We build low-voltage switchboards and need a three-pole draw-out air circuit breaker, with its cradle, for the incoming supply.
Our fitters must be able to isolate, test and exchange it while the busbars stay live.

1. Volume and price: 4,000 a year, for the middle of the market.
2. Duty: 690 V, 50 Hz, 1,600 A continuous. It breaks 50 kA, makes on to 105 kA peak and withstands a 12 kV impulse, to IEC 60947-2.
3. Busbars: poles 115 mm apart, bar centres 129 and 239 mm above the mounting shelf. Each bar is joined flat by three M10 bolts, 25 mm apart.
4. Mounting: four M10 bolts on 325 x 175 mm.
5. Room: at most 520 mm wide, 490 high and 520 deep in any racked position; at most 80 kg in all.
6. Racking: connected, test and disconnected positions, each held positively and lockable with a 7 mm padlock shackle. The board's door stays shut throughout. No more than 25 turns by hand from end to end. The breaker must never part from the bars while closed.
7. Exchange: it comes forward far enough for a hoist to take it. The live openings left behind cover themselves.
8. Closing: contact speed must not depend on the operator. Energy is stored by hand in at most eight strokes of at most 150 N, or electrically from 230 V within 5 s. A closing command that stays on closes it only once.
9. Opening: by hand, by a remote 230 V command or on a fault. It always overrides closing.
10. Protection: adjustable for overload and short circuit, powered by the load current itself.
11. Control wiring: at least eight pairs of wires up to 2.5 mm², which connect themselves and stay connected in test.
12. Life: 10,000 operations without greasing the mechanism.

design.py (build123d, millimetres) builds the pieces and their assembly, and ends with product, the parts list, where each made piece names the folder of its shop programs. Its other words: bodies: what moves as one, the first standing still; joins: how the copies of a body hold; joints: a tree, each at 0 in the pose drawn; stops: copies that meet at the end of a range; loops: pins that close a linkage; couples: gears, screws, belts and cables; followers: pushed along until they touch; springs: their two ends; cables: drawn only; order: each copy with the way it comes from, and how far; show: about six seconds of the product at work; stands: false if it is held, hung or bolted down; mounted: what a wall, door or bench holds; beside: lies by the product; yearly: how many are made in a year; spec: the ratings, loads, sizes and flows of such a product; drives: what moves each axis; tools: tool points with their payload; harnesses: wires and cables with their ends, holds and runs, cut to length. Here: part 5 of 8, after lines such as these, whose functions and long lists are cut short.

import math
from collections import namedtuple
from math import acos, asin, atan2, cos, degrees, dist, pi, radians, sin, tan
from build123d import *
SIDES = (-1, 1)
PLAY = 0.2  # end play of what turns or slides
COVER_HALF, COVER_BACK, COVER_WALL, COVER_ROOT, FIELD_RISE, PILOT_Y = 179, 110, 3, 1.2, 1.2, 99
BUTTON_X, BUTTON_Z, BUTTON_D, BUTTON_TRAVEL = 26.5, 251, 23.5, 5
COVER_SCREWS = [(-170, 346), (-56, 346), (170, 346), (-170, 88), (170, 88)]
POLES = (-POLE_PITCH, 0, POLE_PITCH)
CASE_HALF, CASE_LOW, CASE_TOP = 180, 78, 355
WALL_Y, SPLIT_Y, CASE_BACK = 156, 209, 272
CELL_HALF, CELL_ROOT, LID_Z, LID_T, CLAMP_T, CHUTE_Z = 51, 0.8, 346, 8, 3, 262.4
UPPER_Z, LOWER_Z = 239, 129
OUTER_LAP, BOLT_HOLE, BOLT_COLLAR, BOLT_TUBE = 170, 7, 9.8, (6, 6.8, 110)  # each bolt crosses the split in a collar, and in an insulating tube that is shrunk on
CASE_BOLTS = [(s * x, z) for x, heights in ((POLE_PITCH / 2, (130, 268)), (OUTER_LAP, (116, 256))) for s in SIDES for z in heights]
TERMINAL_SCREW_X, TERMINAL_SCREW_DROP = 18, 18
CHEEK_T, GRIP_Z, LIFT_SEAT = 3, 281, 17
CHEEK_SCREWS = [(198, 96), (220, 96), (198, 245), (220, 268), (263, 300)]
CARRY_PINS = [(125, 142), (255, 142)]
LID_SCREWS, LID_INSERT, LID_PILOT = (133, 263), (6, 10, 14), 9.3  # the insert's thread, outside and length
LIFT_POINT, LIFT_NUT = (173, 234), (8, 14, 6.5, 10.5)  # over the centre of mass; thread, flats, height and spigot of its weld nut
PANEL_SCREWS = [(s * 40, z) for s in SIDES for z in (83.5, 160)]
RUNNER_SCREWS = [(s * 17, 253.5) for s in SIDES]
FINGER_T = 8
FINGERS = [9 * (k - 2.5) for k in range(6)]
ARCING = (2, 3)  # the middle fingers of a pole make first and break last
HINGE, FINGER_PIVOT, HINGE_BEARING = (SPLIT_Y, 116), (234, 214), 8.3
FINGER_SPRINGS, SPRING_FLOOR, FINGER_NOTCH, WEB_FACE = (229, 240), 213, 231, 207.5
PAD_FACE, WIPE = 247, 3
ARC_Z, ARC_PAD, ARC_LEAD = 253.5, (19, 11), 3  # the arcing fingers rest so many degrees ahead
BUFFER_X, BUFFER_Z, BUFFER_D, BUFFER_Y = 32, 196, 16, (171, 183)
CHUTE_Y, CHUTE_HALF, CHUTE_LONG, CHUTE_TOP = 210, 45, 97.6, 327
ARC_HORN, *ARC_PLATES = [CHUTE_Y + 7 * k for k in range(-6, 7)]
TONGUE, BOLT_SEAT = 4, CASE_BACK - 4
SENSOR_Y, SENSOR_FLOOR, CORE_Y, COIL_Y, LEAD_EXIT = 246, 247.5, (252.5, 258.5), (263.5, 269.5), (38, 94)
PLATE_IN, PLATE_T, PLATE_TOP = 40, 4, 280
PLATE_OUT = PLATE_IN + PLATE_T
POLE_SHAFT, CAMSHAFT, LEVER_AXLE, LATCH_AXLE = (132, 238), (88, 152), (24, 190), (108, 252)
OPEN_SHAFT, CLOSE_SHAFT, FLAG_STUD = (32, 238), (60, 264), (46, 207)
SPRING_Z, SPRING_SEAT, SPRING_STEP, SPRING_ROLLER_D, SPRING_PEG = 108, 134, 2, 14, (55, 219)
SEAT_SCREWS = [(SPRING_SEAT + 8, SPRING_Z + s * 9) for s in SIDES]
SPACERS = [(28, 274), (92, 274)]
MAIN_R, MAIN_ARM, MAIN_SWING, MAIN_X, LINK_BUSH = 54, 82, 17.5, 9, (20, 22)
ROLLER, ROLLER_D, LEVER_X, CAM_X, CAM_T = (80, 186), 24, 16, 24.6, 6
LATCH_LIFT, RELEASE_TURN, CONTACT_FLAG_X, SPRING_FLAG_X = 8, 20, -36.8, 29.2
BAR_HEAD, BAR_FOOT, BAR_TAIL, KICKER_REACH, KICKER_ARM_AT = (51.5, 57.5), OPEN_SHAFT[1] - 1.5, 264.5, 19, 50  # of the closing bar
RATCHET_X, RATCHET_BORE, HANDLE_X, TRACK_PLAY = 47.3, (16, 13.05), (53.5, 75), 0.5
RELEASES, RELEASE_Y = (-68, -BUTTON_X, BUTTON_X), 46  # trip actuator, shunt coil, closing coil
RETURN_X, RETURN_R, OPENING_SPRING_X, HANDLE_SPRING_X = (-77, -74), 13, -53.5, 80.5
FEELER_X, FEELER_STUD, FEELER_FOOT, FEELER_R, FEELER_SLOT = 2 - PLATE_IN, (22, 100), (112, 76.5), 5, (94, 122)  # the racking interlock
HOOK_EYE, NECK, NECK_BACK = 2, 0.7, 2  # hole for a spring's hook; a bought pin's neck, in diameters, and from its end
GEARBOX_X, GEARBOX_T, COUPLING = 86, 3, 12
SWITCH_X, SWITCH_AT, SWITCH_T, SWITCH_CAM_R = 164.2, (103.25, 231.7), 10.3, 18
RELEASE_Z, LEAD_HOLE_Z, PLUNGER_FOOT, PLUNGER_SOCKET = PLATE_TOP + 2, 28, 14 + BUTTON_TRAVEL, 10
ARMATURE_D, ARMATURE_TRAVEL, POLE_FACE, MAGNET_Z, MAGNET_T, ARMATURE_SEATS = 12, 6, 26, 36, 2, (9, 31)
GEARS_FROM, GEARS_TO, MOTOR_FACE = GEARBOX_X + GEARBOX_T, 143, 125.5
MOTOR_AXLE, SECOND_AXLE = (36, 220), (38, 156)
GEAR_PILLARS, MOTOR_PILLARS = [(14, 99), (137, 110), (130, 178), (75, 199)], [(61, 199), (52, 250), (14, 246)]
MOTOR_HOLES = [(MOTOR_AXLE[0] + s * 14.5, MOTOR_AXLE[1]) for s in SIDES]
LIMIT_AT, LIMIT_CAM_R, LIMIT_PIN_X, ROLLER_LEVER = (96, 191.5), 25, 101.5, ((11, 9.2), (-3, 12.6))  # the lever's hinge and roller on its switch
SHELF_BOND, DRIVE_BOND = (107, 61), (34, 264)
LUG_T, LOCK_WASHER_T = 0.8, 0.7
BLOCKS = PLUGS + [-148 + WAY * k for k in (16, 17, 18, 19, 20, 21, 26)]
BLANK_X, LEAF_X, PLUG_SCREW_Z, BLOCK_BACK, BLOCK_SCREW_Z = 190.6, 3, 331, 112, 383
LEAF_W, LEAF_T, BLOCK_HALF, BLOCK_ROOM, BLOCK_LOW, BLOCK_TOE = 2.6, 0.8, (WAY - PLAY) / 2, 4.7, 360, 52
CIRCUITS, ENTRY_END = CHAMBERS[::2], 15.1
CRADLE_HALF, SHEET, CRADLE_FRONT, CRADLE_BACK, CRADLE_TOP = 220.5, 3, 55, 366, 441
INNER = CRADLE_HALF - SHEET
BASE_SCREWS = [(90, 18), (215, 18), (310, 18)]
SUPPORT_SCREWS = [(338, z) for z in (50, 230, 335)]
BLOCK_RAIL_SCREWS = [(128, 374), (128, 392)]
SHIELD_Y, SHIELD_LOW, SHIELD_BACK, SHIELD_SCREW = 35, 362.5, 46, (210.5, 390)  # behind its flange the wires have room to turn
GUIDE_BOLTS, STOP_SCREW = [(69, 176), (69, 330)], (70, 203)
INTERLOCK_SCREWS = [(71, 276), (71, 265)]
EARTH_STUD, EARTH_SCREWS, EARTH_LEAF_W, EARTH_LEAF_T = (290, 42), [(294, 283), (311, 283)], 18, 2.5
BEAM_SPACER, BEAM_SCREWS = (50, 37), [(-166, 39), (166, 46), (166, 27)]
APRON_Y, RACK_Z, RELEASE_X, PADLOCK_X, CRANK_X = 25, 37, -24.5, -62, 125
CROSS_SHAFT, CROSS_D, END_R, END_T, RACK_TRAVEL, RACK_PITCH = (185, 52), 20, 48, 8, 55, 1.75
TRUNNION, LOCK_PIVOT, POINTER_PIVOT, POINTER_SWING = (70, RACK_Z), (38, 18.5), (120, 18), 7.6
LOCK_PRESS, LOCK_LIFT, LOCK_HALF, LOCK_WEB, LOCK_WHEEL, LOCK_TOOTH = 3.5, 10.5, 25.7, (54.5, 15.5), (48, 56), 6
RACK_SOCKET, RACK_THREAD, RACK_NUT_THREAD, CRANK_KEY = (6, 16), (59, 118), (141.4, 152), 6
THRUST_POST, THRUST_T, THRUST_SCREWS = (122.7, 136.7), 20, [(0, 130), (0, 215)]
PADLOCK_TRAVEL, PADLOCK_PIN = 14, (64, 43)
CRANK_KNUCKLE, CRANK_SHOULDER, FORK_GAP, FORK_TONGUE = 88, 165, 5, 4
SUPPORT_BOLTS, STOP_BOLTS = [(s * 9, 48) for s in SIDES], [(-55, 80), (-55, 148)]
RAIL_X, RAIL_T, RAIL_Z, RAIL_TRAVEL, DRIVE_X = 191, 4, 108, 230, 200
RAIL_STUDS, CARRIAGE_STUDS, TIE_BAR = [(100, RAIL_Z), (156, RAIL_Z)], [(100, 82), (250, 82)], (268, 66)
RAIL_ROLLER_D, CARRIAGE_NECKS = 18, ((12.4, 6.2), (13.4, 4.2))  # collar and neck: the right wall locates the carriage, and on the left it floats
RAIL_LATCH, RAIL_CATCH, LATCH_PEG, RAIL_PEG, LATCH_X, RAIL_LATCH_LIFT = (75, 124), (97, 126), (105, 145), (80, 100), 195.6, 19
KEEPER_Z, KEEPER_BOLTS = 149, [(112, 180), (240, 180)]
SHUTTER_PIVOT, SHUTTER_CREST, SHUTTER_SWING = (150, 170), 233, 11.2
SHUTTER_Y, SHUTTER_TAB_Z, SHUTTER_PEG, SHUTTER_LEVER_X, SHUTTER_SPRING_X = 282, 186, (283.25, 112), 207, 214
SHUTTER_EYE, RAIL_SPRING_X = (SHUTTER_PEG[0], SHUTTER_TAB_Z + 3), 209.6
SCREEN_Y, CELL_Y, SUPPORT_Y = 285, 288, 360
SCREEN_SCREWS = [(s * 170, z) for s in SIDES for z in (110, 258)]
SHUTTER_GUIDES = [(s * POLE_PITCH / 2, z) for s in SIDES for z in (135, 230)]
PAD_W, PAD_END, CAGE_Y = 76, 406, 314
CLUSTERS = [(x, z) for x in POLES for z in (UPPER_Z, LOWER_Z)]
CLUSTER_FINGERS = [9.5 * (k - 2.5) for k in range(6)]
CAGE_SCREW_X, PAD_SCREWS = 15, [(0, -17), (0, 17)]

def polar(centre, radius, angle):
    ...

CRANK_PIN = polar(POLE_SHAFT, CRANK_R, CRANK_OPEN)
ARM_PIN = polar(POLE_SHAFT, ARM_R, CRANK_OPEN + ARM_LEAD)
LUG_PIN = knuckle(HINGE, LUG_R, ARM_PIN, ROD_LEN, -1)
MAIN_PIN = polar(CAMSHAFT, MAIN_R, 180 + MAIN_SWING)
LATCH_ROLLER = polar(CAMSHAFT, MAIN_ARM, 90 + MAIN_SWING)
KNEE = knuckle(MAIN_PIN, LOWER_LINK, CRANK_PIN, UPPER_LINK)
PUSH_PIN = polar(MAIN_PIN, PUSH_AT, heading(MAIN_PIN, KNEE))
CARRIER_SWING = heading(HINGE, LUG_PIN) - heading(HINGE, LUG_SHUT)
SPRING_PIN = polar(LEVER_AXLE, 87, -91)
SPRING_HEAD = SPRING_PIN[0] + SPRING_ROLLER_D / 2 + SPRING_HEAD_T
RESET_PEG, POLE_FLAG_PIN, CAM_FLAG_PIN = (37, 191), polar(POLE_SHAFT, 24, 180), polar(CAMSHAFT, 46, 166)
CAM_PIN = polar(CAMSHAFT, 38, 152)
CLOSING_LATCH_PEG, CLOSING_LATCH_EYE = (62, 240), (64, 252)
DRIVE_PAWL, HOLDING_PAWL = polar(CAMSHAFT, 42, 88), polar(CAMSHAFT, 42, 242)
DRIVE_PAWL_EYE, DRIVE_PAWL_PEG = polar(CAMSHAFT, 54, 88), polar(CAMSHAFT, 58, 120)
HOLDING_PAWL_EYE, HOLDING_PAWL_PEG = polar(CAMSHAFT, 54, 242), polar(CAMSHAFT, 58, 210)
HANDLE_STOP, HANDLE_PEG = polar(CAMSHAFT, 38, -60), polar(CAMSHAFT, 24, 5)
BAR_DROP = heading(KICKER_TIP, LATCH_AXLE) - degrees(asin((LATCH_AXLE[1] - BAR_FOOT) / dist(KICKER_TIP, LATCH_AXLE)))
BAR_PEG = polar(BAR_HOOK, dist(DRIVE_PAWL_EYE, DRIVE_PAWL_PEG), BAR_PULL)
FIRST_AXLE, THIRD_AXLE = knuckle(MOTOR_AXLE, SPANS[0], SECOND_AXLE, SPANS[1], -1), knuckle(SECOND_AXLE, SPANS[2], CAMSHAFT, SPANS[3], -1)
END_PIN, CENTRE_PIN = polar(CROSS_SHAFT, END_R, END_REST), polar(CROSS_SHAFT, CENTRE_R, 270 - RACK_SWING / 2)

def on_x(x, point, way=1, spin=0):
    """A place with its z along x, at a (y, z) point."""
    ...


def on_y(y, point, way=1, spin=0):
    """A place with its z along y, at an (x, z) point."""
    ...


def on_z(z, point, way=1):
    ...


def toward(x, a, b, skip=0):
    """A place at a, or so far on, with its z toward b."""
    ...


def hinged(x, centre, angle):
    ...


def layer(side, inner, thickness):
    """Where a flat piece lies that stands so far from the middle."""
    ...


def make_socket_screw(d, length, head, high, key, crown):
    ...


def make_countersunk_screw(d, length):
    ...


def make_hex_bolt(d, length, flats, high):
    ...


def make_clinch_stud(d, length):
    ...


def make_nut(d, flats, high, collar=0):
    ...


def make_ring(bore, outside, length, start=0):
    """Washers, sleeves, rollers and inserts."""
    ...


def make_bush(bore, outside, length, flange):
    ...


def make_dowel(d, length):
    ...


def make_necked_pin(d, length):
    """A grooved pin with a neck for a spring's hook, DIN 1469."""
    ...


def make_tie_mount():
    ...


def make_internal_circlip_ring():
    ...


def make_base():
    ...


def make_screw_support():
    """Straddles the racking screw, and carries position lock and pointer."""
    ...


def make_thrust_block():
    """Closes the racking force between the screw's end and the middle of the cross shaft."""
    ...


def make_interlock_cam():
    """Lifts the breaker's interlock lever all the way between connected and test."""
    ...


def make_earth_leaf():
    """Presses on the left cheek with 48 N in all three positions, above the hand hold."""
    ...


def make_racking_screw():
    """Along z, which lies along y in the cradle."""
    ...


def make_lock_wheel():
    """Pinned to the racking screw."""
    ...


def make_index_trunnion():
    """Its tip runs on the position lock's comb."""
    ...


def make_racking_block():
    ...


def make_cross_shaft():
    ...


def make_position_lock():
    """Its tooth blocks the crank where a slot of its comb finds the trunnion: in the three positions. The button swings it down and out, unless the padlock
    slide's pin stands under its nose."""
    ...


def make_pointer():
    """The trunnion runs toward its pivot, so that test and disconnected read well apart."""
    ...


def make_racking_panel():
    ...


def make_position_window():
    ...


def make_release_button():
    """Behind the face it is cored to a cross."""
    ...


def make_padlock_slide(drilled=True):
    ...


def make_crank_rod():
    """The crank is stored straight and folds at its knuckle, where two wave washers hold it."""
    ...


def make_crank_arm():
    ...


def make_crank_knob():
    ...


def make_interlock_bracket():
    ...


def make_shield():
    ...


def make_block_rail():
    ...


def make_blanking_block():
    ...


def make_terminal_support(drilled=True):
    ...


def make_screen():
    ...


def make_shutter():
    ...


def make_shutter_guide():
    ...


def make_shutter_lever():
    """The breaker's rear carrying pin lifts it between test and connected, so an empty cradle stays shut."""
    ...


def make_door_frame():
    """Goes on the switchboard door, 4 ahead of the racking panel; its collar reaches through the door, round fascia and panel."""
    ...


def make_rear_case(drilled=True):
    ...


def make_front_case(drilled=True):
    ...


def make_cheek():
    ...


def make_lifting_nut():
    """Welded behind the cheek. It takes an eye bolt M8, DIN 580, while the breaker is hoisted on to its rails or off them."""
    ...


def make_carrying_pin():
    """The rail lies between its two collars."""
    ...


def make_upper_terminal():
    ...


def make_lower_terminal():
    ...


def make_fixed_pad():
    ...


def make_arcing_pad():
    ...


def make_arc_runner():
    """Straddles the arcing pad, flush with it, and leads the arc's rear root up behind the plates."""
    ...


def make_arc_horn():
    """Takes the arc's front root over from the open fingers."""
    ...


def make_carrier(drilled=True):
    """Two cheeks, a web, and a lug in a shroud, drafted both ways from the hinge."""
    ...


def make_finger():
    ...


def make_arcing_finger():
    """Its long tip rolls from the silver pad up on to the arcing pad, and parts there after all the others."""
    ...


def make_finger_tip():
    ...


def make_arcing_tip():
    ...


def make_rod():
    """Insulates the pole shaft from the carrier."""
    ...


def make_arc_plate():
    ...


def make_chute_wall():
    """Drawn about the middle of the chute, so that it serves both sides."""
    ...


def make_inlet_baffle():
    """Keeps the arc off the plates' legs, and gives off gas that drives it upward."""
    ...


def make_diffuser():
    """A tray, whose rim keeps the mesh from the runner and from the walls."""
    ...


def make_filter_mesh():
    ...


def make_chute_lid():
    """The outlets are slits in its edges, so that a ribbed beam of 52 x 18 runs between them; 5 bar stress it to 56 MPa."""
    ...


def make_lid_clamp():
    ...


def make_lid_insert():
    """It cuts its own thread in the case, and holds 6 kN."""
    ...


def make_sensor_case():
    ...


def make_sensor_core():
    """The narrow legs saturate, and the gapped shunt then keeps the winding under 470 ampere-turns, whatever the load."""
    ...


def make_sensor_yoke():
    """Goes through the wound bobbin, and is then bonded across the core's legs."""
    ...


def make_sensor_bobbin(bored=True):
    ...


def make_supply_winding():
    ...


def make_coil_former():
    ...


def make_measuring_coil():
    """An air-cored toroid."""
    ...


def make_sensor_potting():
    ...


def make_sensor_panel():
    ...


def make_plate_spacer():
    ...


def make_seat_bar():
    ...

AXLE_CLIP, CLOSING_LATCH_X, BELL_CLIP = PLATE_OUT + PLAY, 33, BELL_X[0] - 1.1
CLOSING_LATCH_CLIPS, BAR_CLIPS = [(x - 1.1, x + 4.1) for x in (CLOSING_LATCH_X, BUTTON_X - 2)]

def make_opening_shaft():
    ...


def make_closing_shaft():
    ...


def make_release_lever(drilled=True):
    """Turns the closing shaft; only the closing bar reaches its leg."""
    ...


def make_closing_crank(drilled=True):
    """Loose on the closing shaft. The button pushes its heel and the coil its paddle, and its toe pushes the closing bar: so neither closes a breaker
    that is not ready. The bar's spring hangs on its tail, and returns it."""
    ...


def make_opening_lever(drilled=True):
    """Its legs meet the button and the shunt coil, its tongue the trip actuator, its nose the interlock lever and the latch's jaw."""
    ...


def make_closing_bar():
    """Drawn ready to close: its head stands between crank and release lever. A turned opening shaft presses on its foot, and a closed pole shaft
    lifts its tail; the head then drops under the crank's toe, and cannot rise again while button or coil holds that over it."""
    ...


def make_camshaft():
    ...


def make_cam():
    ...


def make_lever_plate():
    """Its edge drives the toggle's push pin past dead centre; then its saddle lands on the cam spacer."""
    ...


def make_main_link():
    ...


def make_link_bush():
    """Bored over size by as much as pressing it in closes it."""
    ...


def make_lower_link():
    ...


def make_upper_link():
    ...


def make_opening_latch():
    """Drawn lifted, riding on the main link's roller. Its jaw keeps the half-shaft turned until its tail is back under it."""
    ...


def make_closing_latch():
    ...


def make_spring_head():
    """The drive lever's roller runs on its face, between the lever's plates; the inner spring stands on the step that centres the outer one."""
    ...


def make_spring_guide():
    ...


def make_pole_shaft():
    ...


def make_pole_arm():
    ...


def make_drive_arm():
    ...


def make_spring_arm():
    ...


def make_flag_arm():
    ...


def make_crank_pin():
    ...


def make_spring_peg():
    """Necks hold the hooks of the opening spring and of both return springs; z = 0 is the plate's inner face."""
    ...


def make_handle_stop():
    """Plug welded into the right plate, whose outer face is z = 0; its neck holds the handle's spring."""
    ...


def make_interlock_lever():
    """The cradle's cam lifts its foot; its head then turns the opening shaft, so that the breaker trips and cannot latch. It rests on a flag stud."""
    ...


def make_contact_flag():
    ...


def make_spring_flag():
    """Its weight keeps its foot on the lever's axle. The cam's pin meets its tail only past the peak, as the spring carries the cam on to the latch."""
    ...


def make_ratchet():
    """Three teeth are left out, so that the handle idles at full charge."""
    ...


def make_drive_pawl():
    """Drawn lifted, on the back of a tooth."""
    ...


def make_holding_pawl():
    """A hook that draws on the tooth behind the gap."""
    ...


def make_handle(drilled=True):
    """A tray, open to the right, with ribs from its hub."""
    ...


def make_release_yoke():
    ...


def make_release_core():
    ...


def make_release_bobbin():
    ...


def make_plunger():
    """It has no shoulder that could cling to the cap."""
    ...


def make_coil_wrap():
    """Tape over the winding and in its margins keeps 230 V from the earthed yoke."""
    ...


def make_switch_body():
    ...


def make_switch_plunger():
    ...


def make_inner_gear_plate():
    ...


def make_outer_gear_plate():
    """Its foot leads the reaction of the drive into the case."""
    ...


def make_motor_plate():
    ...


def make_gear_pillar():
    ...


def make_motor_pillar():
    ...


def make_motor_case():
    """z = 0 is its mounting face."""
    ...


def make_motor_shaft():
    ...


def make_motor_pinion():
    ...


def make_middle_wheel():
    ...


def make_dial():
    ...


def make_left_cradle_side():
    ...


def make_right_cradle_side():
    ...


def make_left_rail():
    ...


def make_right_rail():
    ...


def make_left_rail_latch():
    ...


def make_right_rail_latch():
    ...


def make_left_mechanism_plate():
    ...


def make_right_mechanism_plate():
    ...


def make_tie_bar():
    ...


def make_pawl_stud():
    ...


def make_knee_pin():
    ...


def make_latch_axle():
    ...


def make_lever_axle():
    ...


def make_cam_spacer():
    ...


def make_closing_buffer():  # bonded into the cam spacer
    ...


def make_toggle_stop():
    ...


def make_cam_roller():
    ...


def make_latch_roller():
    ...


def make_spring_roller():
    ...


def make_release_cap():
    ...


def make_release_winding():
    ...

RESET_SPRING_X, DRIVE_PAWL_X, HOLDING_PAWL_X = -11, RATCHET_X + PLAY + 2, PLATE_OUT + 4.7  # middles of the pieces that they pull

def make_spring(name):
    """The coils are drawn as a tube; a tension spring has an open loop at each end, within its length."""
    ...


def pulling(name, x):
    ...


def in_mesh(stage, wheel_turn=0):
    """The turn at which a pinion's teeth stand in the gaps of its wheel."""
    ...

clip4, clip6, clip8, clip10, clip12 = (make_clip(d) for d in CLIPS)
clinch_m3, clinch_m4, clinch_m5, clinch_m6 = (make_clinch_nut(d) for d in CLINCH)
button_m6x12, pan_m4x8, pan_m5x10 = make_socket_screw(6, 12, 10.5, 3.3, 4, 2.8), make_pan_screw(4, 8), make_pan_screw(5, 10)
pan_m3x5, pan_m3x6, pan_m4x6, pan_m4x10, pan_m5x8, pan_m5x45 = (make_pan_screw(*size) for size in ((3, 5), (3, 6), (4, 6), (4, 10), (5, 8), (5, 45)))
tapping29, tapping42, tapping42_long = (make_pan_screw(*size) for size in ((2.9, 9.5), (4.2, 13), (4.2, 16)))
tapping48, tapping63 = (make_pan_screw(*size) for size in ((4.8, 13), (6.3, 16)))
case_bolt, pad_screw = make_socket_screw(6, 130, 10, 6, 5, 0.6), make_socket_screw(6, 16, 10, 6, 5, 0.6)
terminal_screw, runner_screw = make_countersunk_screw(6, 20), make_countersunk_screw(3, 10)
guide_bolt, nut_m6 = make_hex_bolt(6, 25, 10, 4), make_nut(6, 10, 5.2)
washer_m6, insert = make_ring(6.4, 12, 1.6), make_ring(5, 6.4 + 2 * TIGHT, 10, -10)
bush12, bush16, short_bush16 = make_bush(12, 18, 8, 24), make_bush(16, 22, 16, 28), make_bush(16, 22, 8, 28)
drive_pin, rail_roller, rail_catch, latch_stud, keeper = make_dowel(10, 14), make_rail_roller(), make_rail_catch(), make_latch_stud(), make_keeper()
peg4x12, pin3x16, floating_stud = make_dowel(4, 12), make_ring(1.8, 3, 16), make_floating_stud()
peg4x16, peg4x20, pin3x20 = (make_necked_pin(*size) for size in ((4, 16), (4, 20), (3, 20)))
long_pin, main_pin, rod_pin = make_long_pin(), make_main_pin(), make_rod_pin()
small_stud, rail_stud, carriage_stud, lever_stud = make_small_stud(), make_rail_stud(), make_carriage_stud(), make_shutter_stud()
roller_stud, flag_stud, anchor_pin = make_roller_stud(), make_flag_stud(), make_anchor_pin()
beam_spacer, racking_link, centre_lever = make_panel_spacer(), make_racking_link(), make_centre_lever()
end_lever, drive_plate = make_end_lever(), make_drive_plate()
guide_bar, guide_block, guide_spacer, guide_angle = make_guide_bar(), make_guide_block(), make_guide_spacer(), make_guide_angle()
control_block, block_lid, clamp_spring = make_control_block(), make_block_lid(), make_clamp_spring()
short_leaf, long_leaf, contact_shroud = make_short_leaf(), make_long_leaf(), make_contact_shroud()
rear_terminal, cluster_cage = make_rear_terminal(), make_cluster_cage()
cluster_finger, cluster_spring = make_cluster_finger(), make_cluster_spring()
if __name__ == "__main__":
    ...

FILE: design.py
    shutter_guide, shutter_lever = make_shutter_guide(), make_shutter_lever()
    shutter_spring, rail_latch_spring = make_spring("Shutter spring"), make_spring("Rail latch spring")
    bolt_tube, lifting_nut = make_ring(*BOLT_TUBE), make_lifting_nut()
    cheek, carrying_pin, upper_terminal = make_cheek(), make_carrying_pin(), make_upper_terminal()
    lower_terminal, fixed_pad, arc_runner = make_lower_terminal(), make_fixed_pad(), make_arc_runner()
    carrier, finger, finger_tip, rod = make_carrier(), make_finger(), make_finger_tip(), make_rod()
    carrier_pin, finger_spring, buffer = make_dowel(8, 90), make_spring("Finger spring"), make_dowel(BUFFER_D, BUFFER_Y[1] - BUFFER_Y[0])
    arcing_finger, arcing_tip, arcing_pad = make_arcing_finger(), make_arcing_tip(), make_arcing_pad()
    arc_plate, chute_wall, diffuser = make_arc_plate(), make_chute_wall(), make_diffuser()
    arc_horn, inlet_baffle, coil_former, finger_washer = make_arc_horn(), make_inlet_baffle(), make_coil_former(), make_ring(8.1, 14, 0.8)

    filter_mesh, chute_lid, lid_clamp, lid_insert = make_filter_mesh(), make_chute_lid(), make_lid_clamp(), make_lid_insert()
    sensor_case, sensor_core, sensor_yoke, sensor_bobbin = make_sensor_case(), make_sensor_core(), make_sensor_yoke(), make_sensor_bobbin()
    supply_winding, measuring_coil = make_supply_winding(), make_measuring_coil()
    sensor_potting, sensor_panel = make_sensor_potting(), make_sensor_panel()
    plate_spacer, cam, cam_spacer, cam_roller = make_plate_spacer(), make_cam(), make_cam_spacer(), make_cam_roller()
    lever_plate, main_link, link_bush, upper_link = make_lever_plate(), make_main_link(), make_link_bush(), make_upper_link()
    pole_arm, flag_arm, pawl_spring = make_pole_arm(), make_flag_arm(), make_spring("Drive pawl spring")
    yoke, bobbin, winding = make_release_yoke(), make_release_bobbin(), make_release_winding()
    yoke_cap, plunger_spring, coil_wrap = make_release_cap(), make_spring("Plunger spring"), make_coil_wrap()
    yoke_core, plunger, tie_mount = make_release_core(), make_plunger(), make_tie_mount()
    lock_washer, lock_washer_m6 = make_ring(4.3, 8, LOCK_WASHER_T), make_ring(6.4, 11, LOCK_WASHER_T)
    button_m6x8, button_m6x16, button_m6x25 = (make_socket_screw(6, length, 10.5, 3.3, 4, 2.8) for length in (8, 16, 25))
    terminals = [(x, y, z) for y, z in ((CASE_BACK, UPPER_Z), (SENSOR_Y, LOWER_Z)) for x in POLES]
    button_spring, switch_body = make_spring("Button spring"), make_switch_body()
    switch_plunger, dial = make_switch_plunger(), make_dial()
    gear_pillar, motor_pillar, gear_screw = make_gear_pillar(), make_motor_pillar(), make_countersunk_screw(4, 8)
    middle_wheel, bush8, bush18 = make_middle_wheel(), make_bush(8, 14, 6, 20), make_bush(18, 24, 6, 30)
    bore_circlip, closing_buffer = make_internal_circlip_ring(), make_closing_buffer()

    carriers = [hinged(x, HINGE, CARRIER_SWING) for x in POLES]
    fingers = [place * Pos(x, 0, 0) for place in carriers for x in FINGERS]
    main_fingers, arcing_fingers = ([place for k, place in enumerate(fingers) if (k % 6 in ARCING) == arcs] for arcs in (False, True))
    chute_sides = [Pos(x, CHUTE_Y, 0) * Rot(0, 0, turn) for x in POLES for turn in (180, 0)]
    cluster_rows = [Pos(x, 0, z) * Rot(0, turn, 0) for x, z in CLUSTERS for turn in (0, 180)]
    small_studs = [on_x(*seat, -90) for seat in ((26, POINTER_PIVOT, -1), (-PLATE_IN, FEELER_STUD, 1))]
    actuator, *releases = [Pos(x, RELEASE_Y, RELEASE_Z) for x in RELEASES]
    actuator_coil = actuator * Pos(0, 0, -MAGNET_T)
    release_levers = (-BUTTON_X, OPEN_SHAFT, RELEASE_TURN), (BUTTON_X, CLOSE_SHAFT, 0)
    drive_bonds = on_z(RELEASE_Z, SHELF_BOND), on_x(MOTOR_FACE + GEARBOX_T, DRIVE_BOND)
    switches = [on_x(SWITCH_X - SWITCH_T * k, SWITCH_AT, -1, 90) for k in range(4)]
    limit_switch, gear_plates = on_x(GEARS_FROM + SWITCH_T, LIMIT_AT, -1), ((GEARS_FROM, 1), (GEARS_TO, -1))

    assembly = Compound(children=[
        Pos() * make_base(),  # Base-1
        Pos() * make_left_cradle_side(),  # Left cradle side-1
        Pos() * make_right_cradle_side(),  # Right cradle side-1
        *[on_x(s * CRADLE_HALF, p, s) * button_m6x12 for s in SIDES for p in BASE_SCREWS],  # Base screw
        *[on_x(s * (INNER - SHEET), p, -s) * clinch_m6 for s in SIDES for p in BASE_SCREWS],  # Base nut
        on_x(-INNER, EARTH_STUD) * make_hex_bolt(10, 25, 16, 6.4),  # Earth bolt-1
        on_x(-CRADLE_HALF, EARTH_STUD, -1) * make_nut(10, 16, 8.4),  # Earth nut-1
        Pos() * make_earth_leaf(),  # Earth leaf-1
        *[on_x(-CRADLE_HALF, p, -1) * button_m6x16 for p in EARTH_SCREWS],  # Earth leaf screw
        *[on_x(EARTH_LEAF_T - INNER, p) * lock_washer_m6 for p in EARTH_SCREWS],  # Earth leaf washer
        *[on_x(EARTH_LEAF_T + LOCK_WASHER_T - INNER, p) * nut_m6 for p in EARTH_SCREWS],  # Earth leaf nut
        *[layer(s, 200, 3) * guide_bar for s in SIDES],  # Guide bar
        *[layer(s, 203, 14.5) * guide_block for s in SIDES],  # Guide block
        *[on_x(s * 203, GUIDE_BOLTS[1], s) * guide_spacer for s in SIDES],  # Guide spacer
        *[on_x(s * 203, p, s) * guide_spacer for s in SIDES for p in KEEPER_BOLTS],  # Guide spacer
        *[layer(s, 200, 3) * keeper for s in SIDES],  # Keeper
        *[on_x(s * 200, p, -s) * clinch_m6 for s in SIDES for p in KEEPER_BOLTS],  # Keeper nut
        *[on_x(s * CRADLE_HALF, p, s) * button_m6x25 for s in SIDES for p in KEEPER_BOLTS],  # Keeper screw
        *[on_x(s * CRADLE_HALF, p, s) * guide_bolt for s in SIDES for p in GUIDE_BOLTS],  # Guide bolt
        *[on_x(s * 200, p, -s) * clinch_m6 for s in SIDES for p in GUIDE_BOLTS],  # Guide nut
        *[Pos(0, 0, STOP_SCREW[1]) * Rot(0, turn, 0) * guide_angle for turn in (180, 0)],  # Guide angle
        *[on_x(s * 198, STOP_SCREW, -s) * pan_m4x8 for s in SIDES],  # Angle screw
        *[on_x(s * 203, STOP_SCREW, s) * clinch_m4 for s in SIDES],  # Angle nut
        Pos() * make_interlock_bracket(),  # Interlock bracket-1
        *[on_x(CRADLE_HALF, p) * pan_m4x8 for p in INTERLOCK_SCREWS],  # Interlock screw
        *[on_x(INNER - 2, p, -1) * clinch_m4 for p in INTERLOCK_SCREWS],  # Interlock nut

        Pos() * make_screw_support(),  # Screw support-1
        Pos() * make_interlock_cam(),  # Interlock cam-1
        *[on_z(0, p) * make_clinch_stud(5, 15) for p in SUPPORT_BOLTS + STOP_BOLTS],  # Floor stud
        *[on_z(SHEET + foot, p) * make_nut(5, 8, 4.7) for foot, places in ((SHEET, SUPPORT_BOLTS), (4, STOP_BOLTS)) for p in places],  # Floor nut
        Pos() * make_thrust_block(),  # Thrust block-1
        *[on_z(0, p, -1) * make_countersunk_screw(4, 12) for p in THRUST_SCREWS],  # Thrust block screw
        on_y(APRON_Y, (0, RACK_Z), -1) * bush12,  # Front screw bush-1
        *[on_y(y, (0, RACK_Z), way) * bush8 for y, way in zip(THRUST_POST, SIDES)],  # Rear screw bush
        on_y(0, (0, RACK_Z)) * make_racking_screw(),  # Racking screw-1
        on_y(0, (0, RACK_Z)) * make_lock_wheel(),  # Lock wheel-1
        on_z(RACK_Z - 9.2, (0, sum(LOCK_WHEEL) / 2)) * make_ring(2.4, 4, 22),  # Lock wheel pin-1
        *[on_y(y, (0, RACK_Z), way) * make_ring(8.4, 16, 1.6) for y, way in ((RACK_THREAD[1], 1), (RACK_NUT_THREAD[0], -1))],  # Racking washer
        on_y(RACK_NUT_THREAD[0], (0, RACK_Z)) * make_nut(8, 13, 6.8, 2.4),  # Racking nut-1
        Pos() * make_racking_block(),  # Racking block-1
        on_x(0, TRUNNION, -1) * make_index_trunnion(),  # Index trunnion-1
        on_x(7.5, TRUNNION) * make_dowel(8, 18),  # Trunnion-1
        *[layer(s, 16, 4) * racking_link for s in SIDES],  # Racking link
        on_x(0, CENTRE_PIN) * long_pin,  # Long pin-1
        on_x(20.2, CENTRE_PIN) * clip8,  # Link clip-1
        on_x(0, CROSS_SHAFT) * make_cross_shaft(),  # Cross shaft-1
        *[layer(s, 10.8, 5) * centre_lever for s in SIDES],  # Centre lever
        *[layer(s, 205, END_T) * end_lever for s in SIDES],  # End lever
        *[on_x(s * 199, END_PIN, s) * drive_pin for s in SIDES],  # Drive pin
        *[on_x(s * CRADLE_HALF, CROSS_SHAFT, s) * short_bush16 for s in SIDES],  # Cross shaft bush
        Pos() * make_position_lock(),  # Position lock-1
        on_x(-30, LOCK_PIVOT) * make_dowel(6, 60),  # Lock pin-1
        Pos() * make_pointer(),  # Pointer-1
        *[place * small_stud for place in small_studs],  # Small stud
        *[place * Pos(0, 0, 3.1) * clip6 for place in small_studs],  # Small clip
        on_z(SHEET, (0, LOCK_WEB[0])) * make_spring("Lock spring"),  # Lock spring-1

        Pos() * make_racking_panel(),  # Racking panel-1
        *[on_y(APRON_Y - 3, p, -1) * pan_m5x10 for p in BEAM_SCREWS],  # Panel screw
        *[on_y(APRON_Y + SHEET, p) * clinch_m5 for p in BEAM_SCREWS],  # Apron nut
        *[on_x(s * 192, BEAM_SPACER, s) * beam_spacer for s in SIDES],  # Panel spacer
        *[on_x(s * x, BEAM_SPACER, s * way) * button_m6x12 for x, way in ((186.7, -1), (CRADLE_HALF, 1)) for s in SIDES],  # Spacer screw
        *[on_x(s * 186.7, BEAM_SPACER, s) * washer_m6 for s in SIDES],  # Spacer washer
        Pos() * make_position_window(),  # Position window-1
        on_y(0, (RELEASE_X, RACK_Z)) * make_release_button(),  # Release button-1
        on_y(5, (RELEASE_X, RACK_Z)) * make_spring("Release button spring"),  # Release button spring-1
        Pos() * make_padlock_slide(),  # Padlock slide-1
        on_x(PADLOCK_X - 5.2, PADLOCK_PIN) * make_dowel(4, 45),  # Padlock pin-1
        on_y(0, (CRANK_X, RACK_Z)) * make_crank_rod(),  # Crank rod-1
        on_y(0, (CRANK_X, RACK_Z)) * make_crank_arm(),  # Crank arm-1
        on_y(0, (CRANK_X, RACK_Z)) * make_crank_knob(),  # Crank knob-1
        on_x(CRANK_X - 5, (CRANK_KNUCKLE, RACK_Z)) * make_ring(2.4, 4, 10),  # Knuckle pin-1
        *[on_x(CRANK_X + s * FORK_TONGUE / 2, (CRANK_KNUCKLE, RACK_Z), s) * make_ring(4.3, 9, 0.5) for s in SIDES],  # Knuckle washer

        *[on_x(-INNER, p) * floating_stud for p in CARRIAGE_STUDS],  # Floating stud
        *[on_x(INNER, p, -1) * carriage_stud for p in CARRIAGE_STUDS],  # Carriage stud
        *[on_x(s * (INNER - sum(seat)), p, -s) * clip12 for s, seat in zip(SIDES, CARRIAGE_NECKS) for p in CARRIAGE_STUDS],  # Carriage clip
        *[layer(s, DRIVE_X, 4) * drive_plate for s in SIDES],  # Drive plate
        on_x(-DRIVE_X, TIE_BAR) * make_tie_bar(),  # Tie bar-1
        *[on_x(s * (DRIVE_X + 4), TIE_BAR, s) * button_m6x12 for s in SIDES],  # Tie screw
        *[on_x(s * DRIVE_X, p, -s) * rail_stud for s in SIDES for p in RAIL_STUDS],  # Rail stud
        *[on_x(s * DRIVE_X, p, -s) * rail_roller for s in SIDES for p in RAIL_STUDS],  # Rail roller
        *[on_x(s * (DRIVE_X - 10.9), p, -s, -90) * clip10 for s in SIDES for p in RAIL_STUDS],  # Rail clip
        *[on_x(s * DRIVE_X, RAIL_CATCH, -s) * rail_catch for s in SIDES],  # Rail catch
        Pos() * make_left_rail(),  # Left rail-1
        Pos() * make_right_rail(),  # Right rail-1
        Pos() * make_left_rail_latch(),  # Left rail latch-1
        Pos() * make_right_rail_latch(),  # Right rail latch-1
        *[on_x(s * (RAIL_X + RAIL_T), RAIL_LATCH, s) * latch_stud for s in SIDES],  # Latch stud
        *[on_x(s * (LATCH_X + 4.1), RAIL_LATCH, s, -90) * clip10 for s in SIDES],  # Latch clip
        *[on_x(s * (RAIL_SPRING_X + NECK_BACK - 20), LATCH_PEG, s) * make_necked_pin(6, 20) for s in SIDES],  # Latch peg
        *[on_x(s * (RAIL_SPRING_X + NECK_BACK - 20), RAIL_PEG, s) * peg4x20 for s in SIDES],  # Rail peg
        *[pulling("Rail latch spring", s * RAIL_SPRING_X) * rail_latch_spring for s in SIDES],  # Rail latch spring

        Pos() * make_terminal_support(),  # Terminal support-1
        *[on_x(s * CRADLE_HALF, p, s) * tapping63 for s in SIDES for p in SUPPORT_SCREWS],  # Support screw
        *[Pos(x, 0, z) * rear_terminal for x, z in CLUSTERS],  # Rear terminal
        *[on_y(CRADLE_BACK, (x + u, z + v)) * washer_m6 for x, z in CLUSTERS for u, v in PAD_SCREWS],  # Rear terminal washer
        *[on_y(CRADLE_BACK + 1.6, (x + u, z + v)) * pad_screw for x, z in CLUSTERS for u, v in PAD_SCREWS],  # Rear terminal screw
        *[Pos(x, 0, z) * cluster_cage for x, z in CLUSTERS],  # Cluster cage
        *[on_y(CAGE_Y, (x + s * CAGE_SCREW_X, z), -1) * pan_m4x10 for x, z in CLUSTERS for s in SIDES],  # Cage screw
        *[row * Pos(x, 0, 0) * cluster_finger for row in cluster_rows for x in CLUSTER_FINGERS],  # Cluster finger
        *[row * cluster_spring for row in cluster_rows],  # Cluster spring
        Pos() * make_screen(),  # Screen-1
        *[on_y(SCREEN_Y, p, -1) * tapping42 for p in SCREEN_SCREWS],  # Screen screw
        Pos() * make_shutter(),  # Shutter-1
        *[on_y(SCREEN_Y, p, -1) * shutter_guide for p in SHUTTER_GUIDES],  # Shutter guide
        *[on_y(SCREEN_Y - 4.7, p, -1) * tapping42_long for p in SHUTTER_GUIDES],  # Shutter guide screw
        *[layer(s, SHUTTER_LEVER_X, 3) * shutter_lever for s in SIDES],  # Shutter lever
        *[on_x(s * INNER, SHUTTER_PIVOT, -s) * lever_stud for s in SIDES],  # Shutter stud
        *[on_x(s * (SHUTTER_LEVER_X - 0.1), SHUTTER_PIVOT, -s, -90) * clip8 for s in SIDES],  # Shutter clip
        *[on_x(s * INNER, SHUTTER_PEG, -s) * anchor_pin for s in SIDES],  # Anchor pin
        *[pulling("Shutter spring", s * SHUTTER_SPRING_X) * shutter_spring for s in SIDES],  # Shutter spring

        Pos() * make_block_rail(),  # Block rail-1
        *[on_x(s * CRADLE_HALF, p, s) * pan_m5x8 for s in SIDES for p in BLOCK_RAIL_SCREWS],  # Block rail screw
        *[on_x(s * (INNER - 2.5), p, -s) * clinch_m5 for s in SIDES for p in BLOCK_RAIL_SCREWS],  # Block rail nut
        *[Pos(x, 0, 0) * control_block for x in BLOCKS],  # Control block
        Pos(BLANK_X, 0, 0) * make_blanking_block(),  # Blanking block-1
        *[on_y(BLOCK_BACK + 2.5, (x, BLOCK_SCREW_Z)) * tapping29 for x in BLOCKS + [BLANK_X]],  # Block screw
        *[Pos(x - BLOCK_HALF, 0, 0) * block_lid for x in BLOCKS],  # Block lid
        *[Pos(x, 0, 0) * short_leaf for x in BLOCKS],  # Short leaf
        *[Pos(x, 0, 0) * long_leaf for x in BLOCKS],  # Long leaf
        *[Pos(x, 0, 0) * contact_shroud for x in BLOCKS],  # Contact shroud
        *[Pos(x, *corner) * clamp_spring for x in BLOCKS for corner in CIRCUITS],  # Clamp spring
        Pos() * make_shield(),  # Shield-1
        *[on_y(SHIELD_Y, (s * SHIELD_SCREW[0], SHIELD_SCREW[1]), -1) * pan_m5x8 for s in SIDES],  # Shield screw
        *[on_y(SHIELD_Y + 1.5 + SHEET, (s * SHIELD_SCREW[0], SHIELD_SCREW[1])) * clinch_m5 for s in SIDES],  # Shield nut
        Pos(246, 195, 0) * Rot(0, 0, 90) * make_door_frame(),  # Door frame-1

        Pos() * make_rear_case(),  # Rear case-1
        Pos() * make_front_case(),  # Front case-1
        *[on_y(BOLT_SEAT + 1.6, p) * case_bolt for p in CASE_BOLTS],  # Case bolt
        *[on_y(BOLT_SEAT, p, -1) * bolt_tube for p in CASE_BOLTS],  # Bolt tube
        *[on_y(y, p) * washer_m6 for y, places in ((BOLT_SEAT, CASE_BOLTS), (WALL_Y - PLATE_T, CASE_BOLTS[4:])) for p in places],  # Case washer
        *[on_y(WALL_Y - PLATE_T, p, -1, 30) * nut_m6 for p in CASE_BOLTS],  # Case nut
        *[on_y(PILOT_Y, p, -1) * insert for p in COVER_SCREWS],  # Cover insert
        *[layer(s, CASE_HALF, CHEEK_T) * cheek for s in SIDES],  # Cheek
        *[on_x(s * CASE_HALF, LIFT_POINT, -s) * lifting_nut for s in SIDES],  # Lifting nut
        *[on_x(s * (CASE_HALF + CHEEK_T), p, s) * tapping48 for s in SIDES for p in CHEEK_SCREWS],  # Cheek screw
        *[on_x(s * (CASE_HALF + CHEEK_T), p, s) * carrying_pin for s in SIDES for p in CARRY_PINS],  # Carrying pin
        *[Pos(x, 0, 0) * upper_terminal for x in POLES],  # Upper terminal
        *[Pos(x, 0, 0) * lower_terminal for x in POLES],  # Lower terminal
        *[on_y(y, (x + s * TERMINAL_SCREW_X, z - TERMINAL_SCREW_DROP)) * terminal_screw for x, y, z in terminals for s in SIDES],  # Terminal screw
        *[Pos(x, 0, 0) * fixed_pad for x in POLES],  # Fixed pad
        *[Pos(x, 0, 0) * arcing_pad for x in POLES],  # Arcing pad
        *[Pos(x, 0, 0) * arc_runner for x in POLES],  # Arc runner
        *[on_y(PAD_FACE, (x + u, v), -1) * runner_screw for x in POLES for u, v in RUNNER_SCREWS],  # Runner screw
        *[place * carrier for place in carriers],  # Carrier
        *[on_x(x - 45, HINGE) * carrier_pin for x in POLES],  # Hinge pin
        *[place * on_x(-45, FINGER_PIVOT) * carrier_pin for place in carriers],  # Finger pin
        *[place * finger for place in main_fingers],  # Finger
        *[place * arcing_finger for place in arcing_fingers],  # Arcing finger
        *[place * finger_tip for place in main_fingers],  # Finger tip
        *[place * hinged(0, FINGER_PIVOT, -ARC_LEAD) * arcing_tip for place in arcing_fingers],  # Arcing tip
        *[place * on_x(x + FINGER_T / 2 + 0.1, FINGER_PIVOT) * finger_washer for place in carriers for x in FINGERS[:-1]],  # Finger washer
        *[place * on_y(SPRING_FLOOR, (0, z)) * finger_spring for place in fingers for z in FINGER_SPRINGS],  # Finger spring
        *[Pos(x, 0, 0) * layer(s, 3.2, 6) * rod for x in POLES for s in SIDES],  # Rod
        *[on_x(x - 12, LUG_PIN) * make_dowel(8, 24) for x in POLES],  # Lug pin
        *[on_x(x, ARM_PIN) * rod_pin for x in POLES],  # Rod pin
        *[on_x(x + 9.4, ARM_PIN, 1, 90) * clip8 for x in POLES],  # Rod clip
        *[on_y(BUFFER_Y[0], (x + s * BUFFER_X, BUFFER_Z)) * buffer for x in POLES for s in SIDES],  # Opening buffer
        *[Pos(x, y, 0) * arc_plate for x in POLES for y in ARC_PLATES],  # Arc plate
        *[Pos(x, ARC_HORN, 0) * arc_horn for x in POLES],  # Arc horn
        *[place * chute_wall for place in chute_sides],  # Chute wall
        *[place * inlet_baffle for place in chute_sides],  # Inlet baffle
        *[Pos(x, 0, 0) * diffuser for x in POLES],  # Diffuser
        *[Pos(x, 0, 0) * filter_mesh for x in POLES],  # Filter mesh
        *[Pos(x, 0, 0) * chute_lid for x in POLES],  # Chute lid
        *[Pos(x, y, LID_Z + LID_T) * Rot(0, 0, turn) * lid_clamp for x in POLES for y, turn in zip(LID_SCREWS, (0, 180))],  # Lid clamp
        *[Pos(x, y, LID_Z) * lid_insert for x in POLES for y in LID_SCREWS],  # Lid insert
        *[Pos(x, y, LID_Z + LID_T) * terminal_screw for x in POLES for y in LID_SCREWS],  # Lid screw
        *[Pos(x, 0, 0) * sensor_case for x in POLES],  # Sensor case
        *[Pos(x, 0, 0) * sensor_core for x in POLES],  # Sensor core
        *[Pos(x, 0, 0) * sensor_yoke for x in POLES],  # Sensor yoke
        *[Pos(x, 0, 0) * sensor_bobbin for x in POLES],  # Sensor bobbin
        *[Pos(x, 0, 0) * supply_winding for x in POLES],  # Supply winding
        *[Pos(x, 0, 0) * coil_former for x in POLES],  # Coil former
        *[Pos(x, 0, 0) * measuring_coil for x in POLES],  # Measuring coil
        *[Pos(x, 0, 0) * sensor_potting for x in POLES],  # Sensor potting
        *[Pos(x, 0, 0) * sensor_panel for x in POLES],  # Sensor panel
        *[on_y(CASE_BACK + 2, (x + u, v)) * tapping29 for x in POLES for u, v in PANEL_SCREWS],  # Sensor screw

        on_x(0, POLE_SHAFT) * make_pole_shaft(),  # Pole shaft-1
        *[Pos(x - 3, 0, 0) * pole_arm for x in POLES[::2]],  # Pole arm
        Pos(-3, 0, 0) * make_drive_arm(),  # Drive arm-1
        Pos(-69, 0, 0) * make_spring_arm(),  # Spring arm-1
        Pos(-33, 0, 0) * flag_arm,  # Flag arm-1
        hinged(BUTTON_X - 3, POLE_SHAFT, KICKER_ARM_AT - 180) * flag_arm,  # Flag arm-2
        on_x(-39.2, POLE_FLAG_PIN) * peg4x12,  # Flag arm pin-1
        Pos(FEELER_X - 1, 0, 0) * make_interlock_lever(),  # Interlock lever-1
        on_x(0, CRANK_PIN) * make_crank_pin(),  # Crank pin-1
        *[on_x(s * 6.4, CRANK_PIN, s, 180) * clip10 for s in SIDES],  # Crank clip
        *[on_x(s * (CASE_HALF + CHEEK_T), POLE_SHAFT, s) * bush16 for s in SIDES],  # Pole shaft bush
        pulling("Opening spring", OPENING_SPRING_X) * make_spring("Opening spring"),  # Opening spring-1

        Pos() * make_left_mechanism_plate(),  # Left mechanism plate-1
        Pos() * make_right_mechanism_plate(),  # Right mechanism plate-1
        *[Pos(0, *p) * plate_spacer for p in SPACERS],  # Plate spacer
        Pos() * make_seat_bar(),  # Seat bar-1
        *[on_x(s * PLATE_OUT, p, s) * button_m6x12 for s in SIDES for p in SPACERS + SEAT_SCREWS],  # Plate screw
        on_x(-PLATE_IN, SPRING_PEG, -1) * make_spring_peg(),  # Spring peg-1
        *[on_x(s * PLATE_OUT, CAMSHAFT, s) * bush16 for s in SIDES],  # Camshaft bush
        on_x(0, CAMSHAFT) * make_camshaft(),  # Camshaft-1
        *[layer(s, CAM_X, CAM_T) * cam for s in SIDES],  # Cam
        on_x(CAM_X, CAM_PIN) * make_dowel(10, 12),  # Cam pin-1
        on_x(CAM_X + CAM_T, CAM_FLAG_PIN, -1) * make_ring(2.4, 4, 10),  # Cam flag pin-1
        *[on_x(s * 13.1, CAMSHAFT, s) * cam_spacer for s in SIDES],  # Cam spacer
        *[on_x(s * 13.85, CAMSHAFT, s) * closing_buffer for s in SIDES],  # Closing buffer
        on_x(-8.9, CAMSHAFT) * make_toggle_stop(),  # Toggle stop-1
        Pos(RATCHET_X, 0, 0) * make_ratchet(),  # Ratchet-1
        on_x(HANDLE_X[1] + PLAY, CAMSHAFT) * clip12,  # Handle clip-1
        on_x(0, LEVER_AXLE) * make_lever_axle(),  # Lever axle-1
        *[layer(s, LEVER_X, 4) * lever_plate for s in SIDES],  # Lever plate
        *[on_x(s * (LEVER_X + 4), ROLLER, s) * roller_stud for s in SIDES],  # Roller stud
        *[on_x(s * (CAM_X - 0.1), ROLLER, s) * cam_roller for s in SIDES],  # Cam roller
        *[on_x(s * 30.8, ROLLER, s, -90) * clip10 for s in SIDES],  # Roller clip
        on_x(0, SPRING_PIN) * long_pin,  # Long pin-2
        on_x(20.2, SPRING_PIN) * clip8,  # Spring clip-1
        on_x(-15.8, SPRING_PIN) * make_spring_roller(),  # Spring roller-1
        on_y(SPRING_HEAD, (0, SPRING_Z)) * make_spring_head(),  # Spring head-1
        on_y(SPRING_SEAT, (0, SPRING_Z)) * make_spring_guide(),  # Spring guide-1
        on_y(SPRING_SEAT, (0, SPRING_Z), -1) * make_spring("Closing spring"),  # Closing spring-1
        on_y(SPRING_SEAT - SPRING_STEP, (0, SPRING_Z), -1) * make_spring("Inner closing spring"),  # Inner closing spring-1
        *[layer(s, MAIN_X, 4) * main_link for s in SIDES],  # Main link
        *[on_x(s * MAIN_X, CAMSHAFT, s) * link_bush for s in SIDES],  # Link bush
        *[on_x(x, p, way) * main_pin for x, p, way in ((0, MAIN_PIN, 1), (0, LATCH_ROLLER, 1), (RATCHET_X + 13.2, DRIVE_PAWL, -1))],  # Main pin
        *[on_x(x, p, way) * clip8 for x, p, way in ((13.2, MAIN_PIN, 1), (13.2, LATCH_ROLLER, 1), (RATCHET_X, DRIVE_PAWL, -1))],  # Main clip
        on_x(-8.9, LATCH_ROLLER) * make_latch_roller(),  # Latch roller-1
        on_x(RESET_SPRING_X + NECK_BACK - 10, RESET_PEG) * make_necked_pin(3, 10),  # Reset peg-1
        pulling("Reset spring", RESET_SPRING_X) * make_spring("Reset spring"),  # Reset spring-1
        Pos(-3, 0, 0) * make_lower_link(),  # Lower link-1
        on_x(-20, PUSH_PIN) * make_dowel(8, 40),  # Push pin-1
        *[layer(s, 3.1, 3) * upper_link for s in SIDES],  # Upper link

        on_x(0, KNEE) * make_knee_pin(),  # Knee pin-1
        on_x(6.3, KNEE) * clip8,  # Knee clip-1
        on_x(0, LATCH_AXLE) * make_latch_axle(),  # Latch axle-1
        Pos() * make_opening_latch(),  # Opening latch-1
        on_z(258, (0, SPACERS[1][0])) * make_spring("Opening latch spring"),  # Opening latch spring-1
        hinged(BUTTON_X - 2, LATCH_AXLE, BAR_DROP) * make_closing_bar(),  # Closing bar-1
        *[on_x(x, LATCH_AXLE, 1, -90) * clip10 for x in BAR_CLIPS],  # Closing bar clip
        on_x(BUTTON_X + NECK_BACK - 16, BAR_PEG) * peg4x16,  # Closing bar peg-1
        Pos() * make_closing_crank(),  # Closing crank-1
        on_x(BELL_CLIP, CLOSE_SHAFT, 1, -90) * clip10,  # Closing crank clip-1
        Pos(CLOSING_LATCH_X, 0, 0) * make_closing_latch(),  # Closing latch-1
        *[on_x(x, LEVER_AXLE, 1, 90) * clip10 for x in CLOSING_LATCH_CLIPS],  # Closing latch clip
        on_x(PLATE_OUT, CLOSING_LATCH_PEG, -1) * peg4x12,  # Closing latch peg-1
        pulling("Closing latch spring", CLOSING_LATCH_X + 2) * make_spring("Closing latch spring"),  # Closing latch spring-1
        on_x(0, OPEN_SHAFT, 1, -RELEASE_TURN) * make_opening_shaft(),  # Opening shaft-1
        on_x(0, CLOSE_SHAFT) * make_closing_shaft(),  # Closing shaft-1
        *[on_x(s * AXLE_CLIP, p, s) * clip10 for p in (LEVER_AXLE, LATCH_AXLE, OPEN_SHAFT, CLOSE_SHAFT) for s in SIDES],  # Axle clip
        Pos(0, *OPEN_SHAFT) * Rot(-RELEASE_TURN, 0, 0) * make_opening_lever(),  # Opening lever-1
        Pos(BUTTON_X, *CLOSE_SHAFT) * Rot(180, 0, 0) * make_release_lever(),  # Release lever-1
        *[toward(x, p, polar(p, 1, 135 - turn), -8) * pin3x16 for x, p, turn in release_levers],  # Release pin
        toward(BUTTON_X, OPEN_SHAFT, polar(OPEN_SHAFT, 1, -RELEASE_TURN), -5) * make_ring(1.8, 3, KICKER_REACH + 5),  # Kicker pin-1
        *[toward(x, p, polar(p, 1, way), -5) * pin3x20 for x, p, way in zip(RETURN_X, (OPEN_SHAFT, CLOSE_SHAFT), (270 - RELEASE_TURN, 0))],  # Return pin
        pulling("Opening shaft spring", RETURN_X[0]) * make_spring("Opening shaft spring"),  # Opening shaft spring-1
        pulling("Closing shaft spring", RETURN_X[1]) * make_spring("Closing shaft spring"),  # Closing shaft spring-1
        *[on_x(s * PLATE_IN, FLAG_STUD, -s) * flag_stud for s in SIDES],  # Flag stud
        *[on_x(s * 27.1, FLAG_STUD, -s, -90) * clip6 for s in SIDES],  # Flag clip
        Pos() * make_contact_flag(),  # Contact flag-1
        Pos() * make_spring_flag(),  # Spring flag-1

        Pos() * make_handle(),  # Handle-1
        on_x(PLATE_OUT, HANDLE_STOP) * make_handle_stop(),  # Handle stop-1
        on_x(HANDLE_SPRING_X + NECK_BACK - 16, HANDLE_PEG) * peg4x16,  # Handle peg-1
        on_x(DRIVE_PAWL_X - NECK_BACK + 16, DRIVE_PAWL_PEG, -1) * peg4x16,  # Handle peg-2
        pulling("Handle spring", HANDLE_SPRING_X) * make_spring("Handle spring"),  # Handle spring-1
        Pos(DRIVE_PAWL_X - 2, 0, 0) * make_drive_pawl(),  # Drive pawl-1
        Pos(HOLDING_PAWL_X - 2, 0, 0) * make_holding_pawl(),  # Holding pawl-1
        on_x(PLATE_OUT, HOLDING_PAWL) * make_pawl_stud(),  # Pawl stud-1
        on_x(PLATE_OUT + 6.8, HOLDING_PAWL) * clip8,  # Pawl clip-1
        on_x(HOLDING_PAWL_X + NECK_BACK - 10, HOLDING_PAWL_PEG) * make_necked_pin(4, 10),  # Pawl peg-1
        pulling("Drive pawl spring", DRIVE_PAWL_X) * pawl_spring,  # Pawl spring-1
        pulling("Holding pawl spring", HOLDING_PAWL_X) * pawl_spring,  # Pawl spring-2
        pulling("Closing bar pawl spring", BUTTON_X) * pawl_spring,  # Pawl spring-3

        Pos() * make_inner_gear_plate(),  # Inner gear plate-1
        Pos() * make_outer_gear_plate(),  # Outer gear plate-1
        Pos(MOTOR_FACE, 0, 0) * make_motor_plate(),  # Motor plate-1
        *[on_x(GEARS_FROM, p) * gear_pillar for p in GEAR_PILLARS],  # Gear pillar
        *[on_x(MOTOR_FACE + GEARBOX_T, p) * motor_pillar for p in MOTOR_PILLARS],  # Motor pillar
        *[on_x(x - way * GEARBOX_T, p, -way) * gear_screw for x, way in gear_plates for p in GEAR_PILLARS],  # Gear pillar screw
        *[on_x(x, p, way) * gear_screw for x, way in ((MOTOR_FACE, -1), (GEARS_TO + GEARBOX_T, 1)) for p in MOTOR_PILLARS],  # Motor pillar screw
        *[on_x(MOTOR_FACE + GEARBOX_T, p) * gear_screw for p in MOTOR_HOLES],  # Motor face screw
        *[on_x(x, p, way) * bush8 for x, way in gear_plates for p in (SECOND_AXLE, THIRD_AXLE)],  # Pinion bush
        *[on_x(x, CAMSHAFT, way) * bush18 for x, way in gear_plates],  # Sleeve bush
        on_x(MOTOR_FACE, MOTOR_AXLE) * make_motor_case(),  # Motor case-1
        on_x(MOTOR_FACE, MOTOR_AXLE) * make_motor_shaft(),  # Motor shaft-1
        on_x(MOTOR_FACE + GEARBOX_T, MOTOR_AXLE, 1, in_mesh(0, in_mesh(1))) * make_motor_pinion(),  # Motor pinion-1
        on_x(GEARS_TO + GEARBOX_T, FIRST_AXLE, -1) * make_dowel(5, 20),  # Wheel pin-1
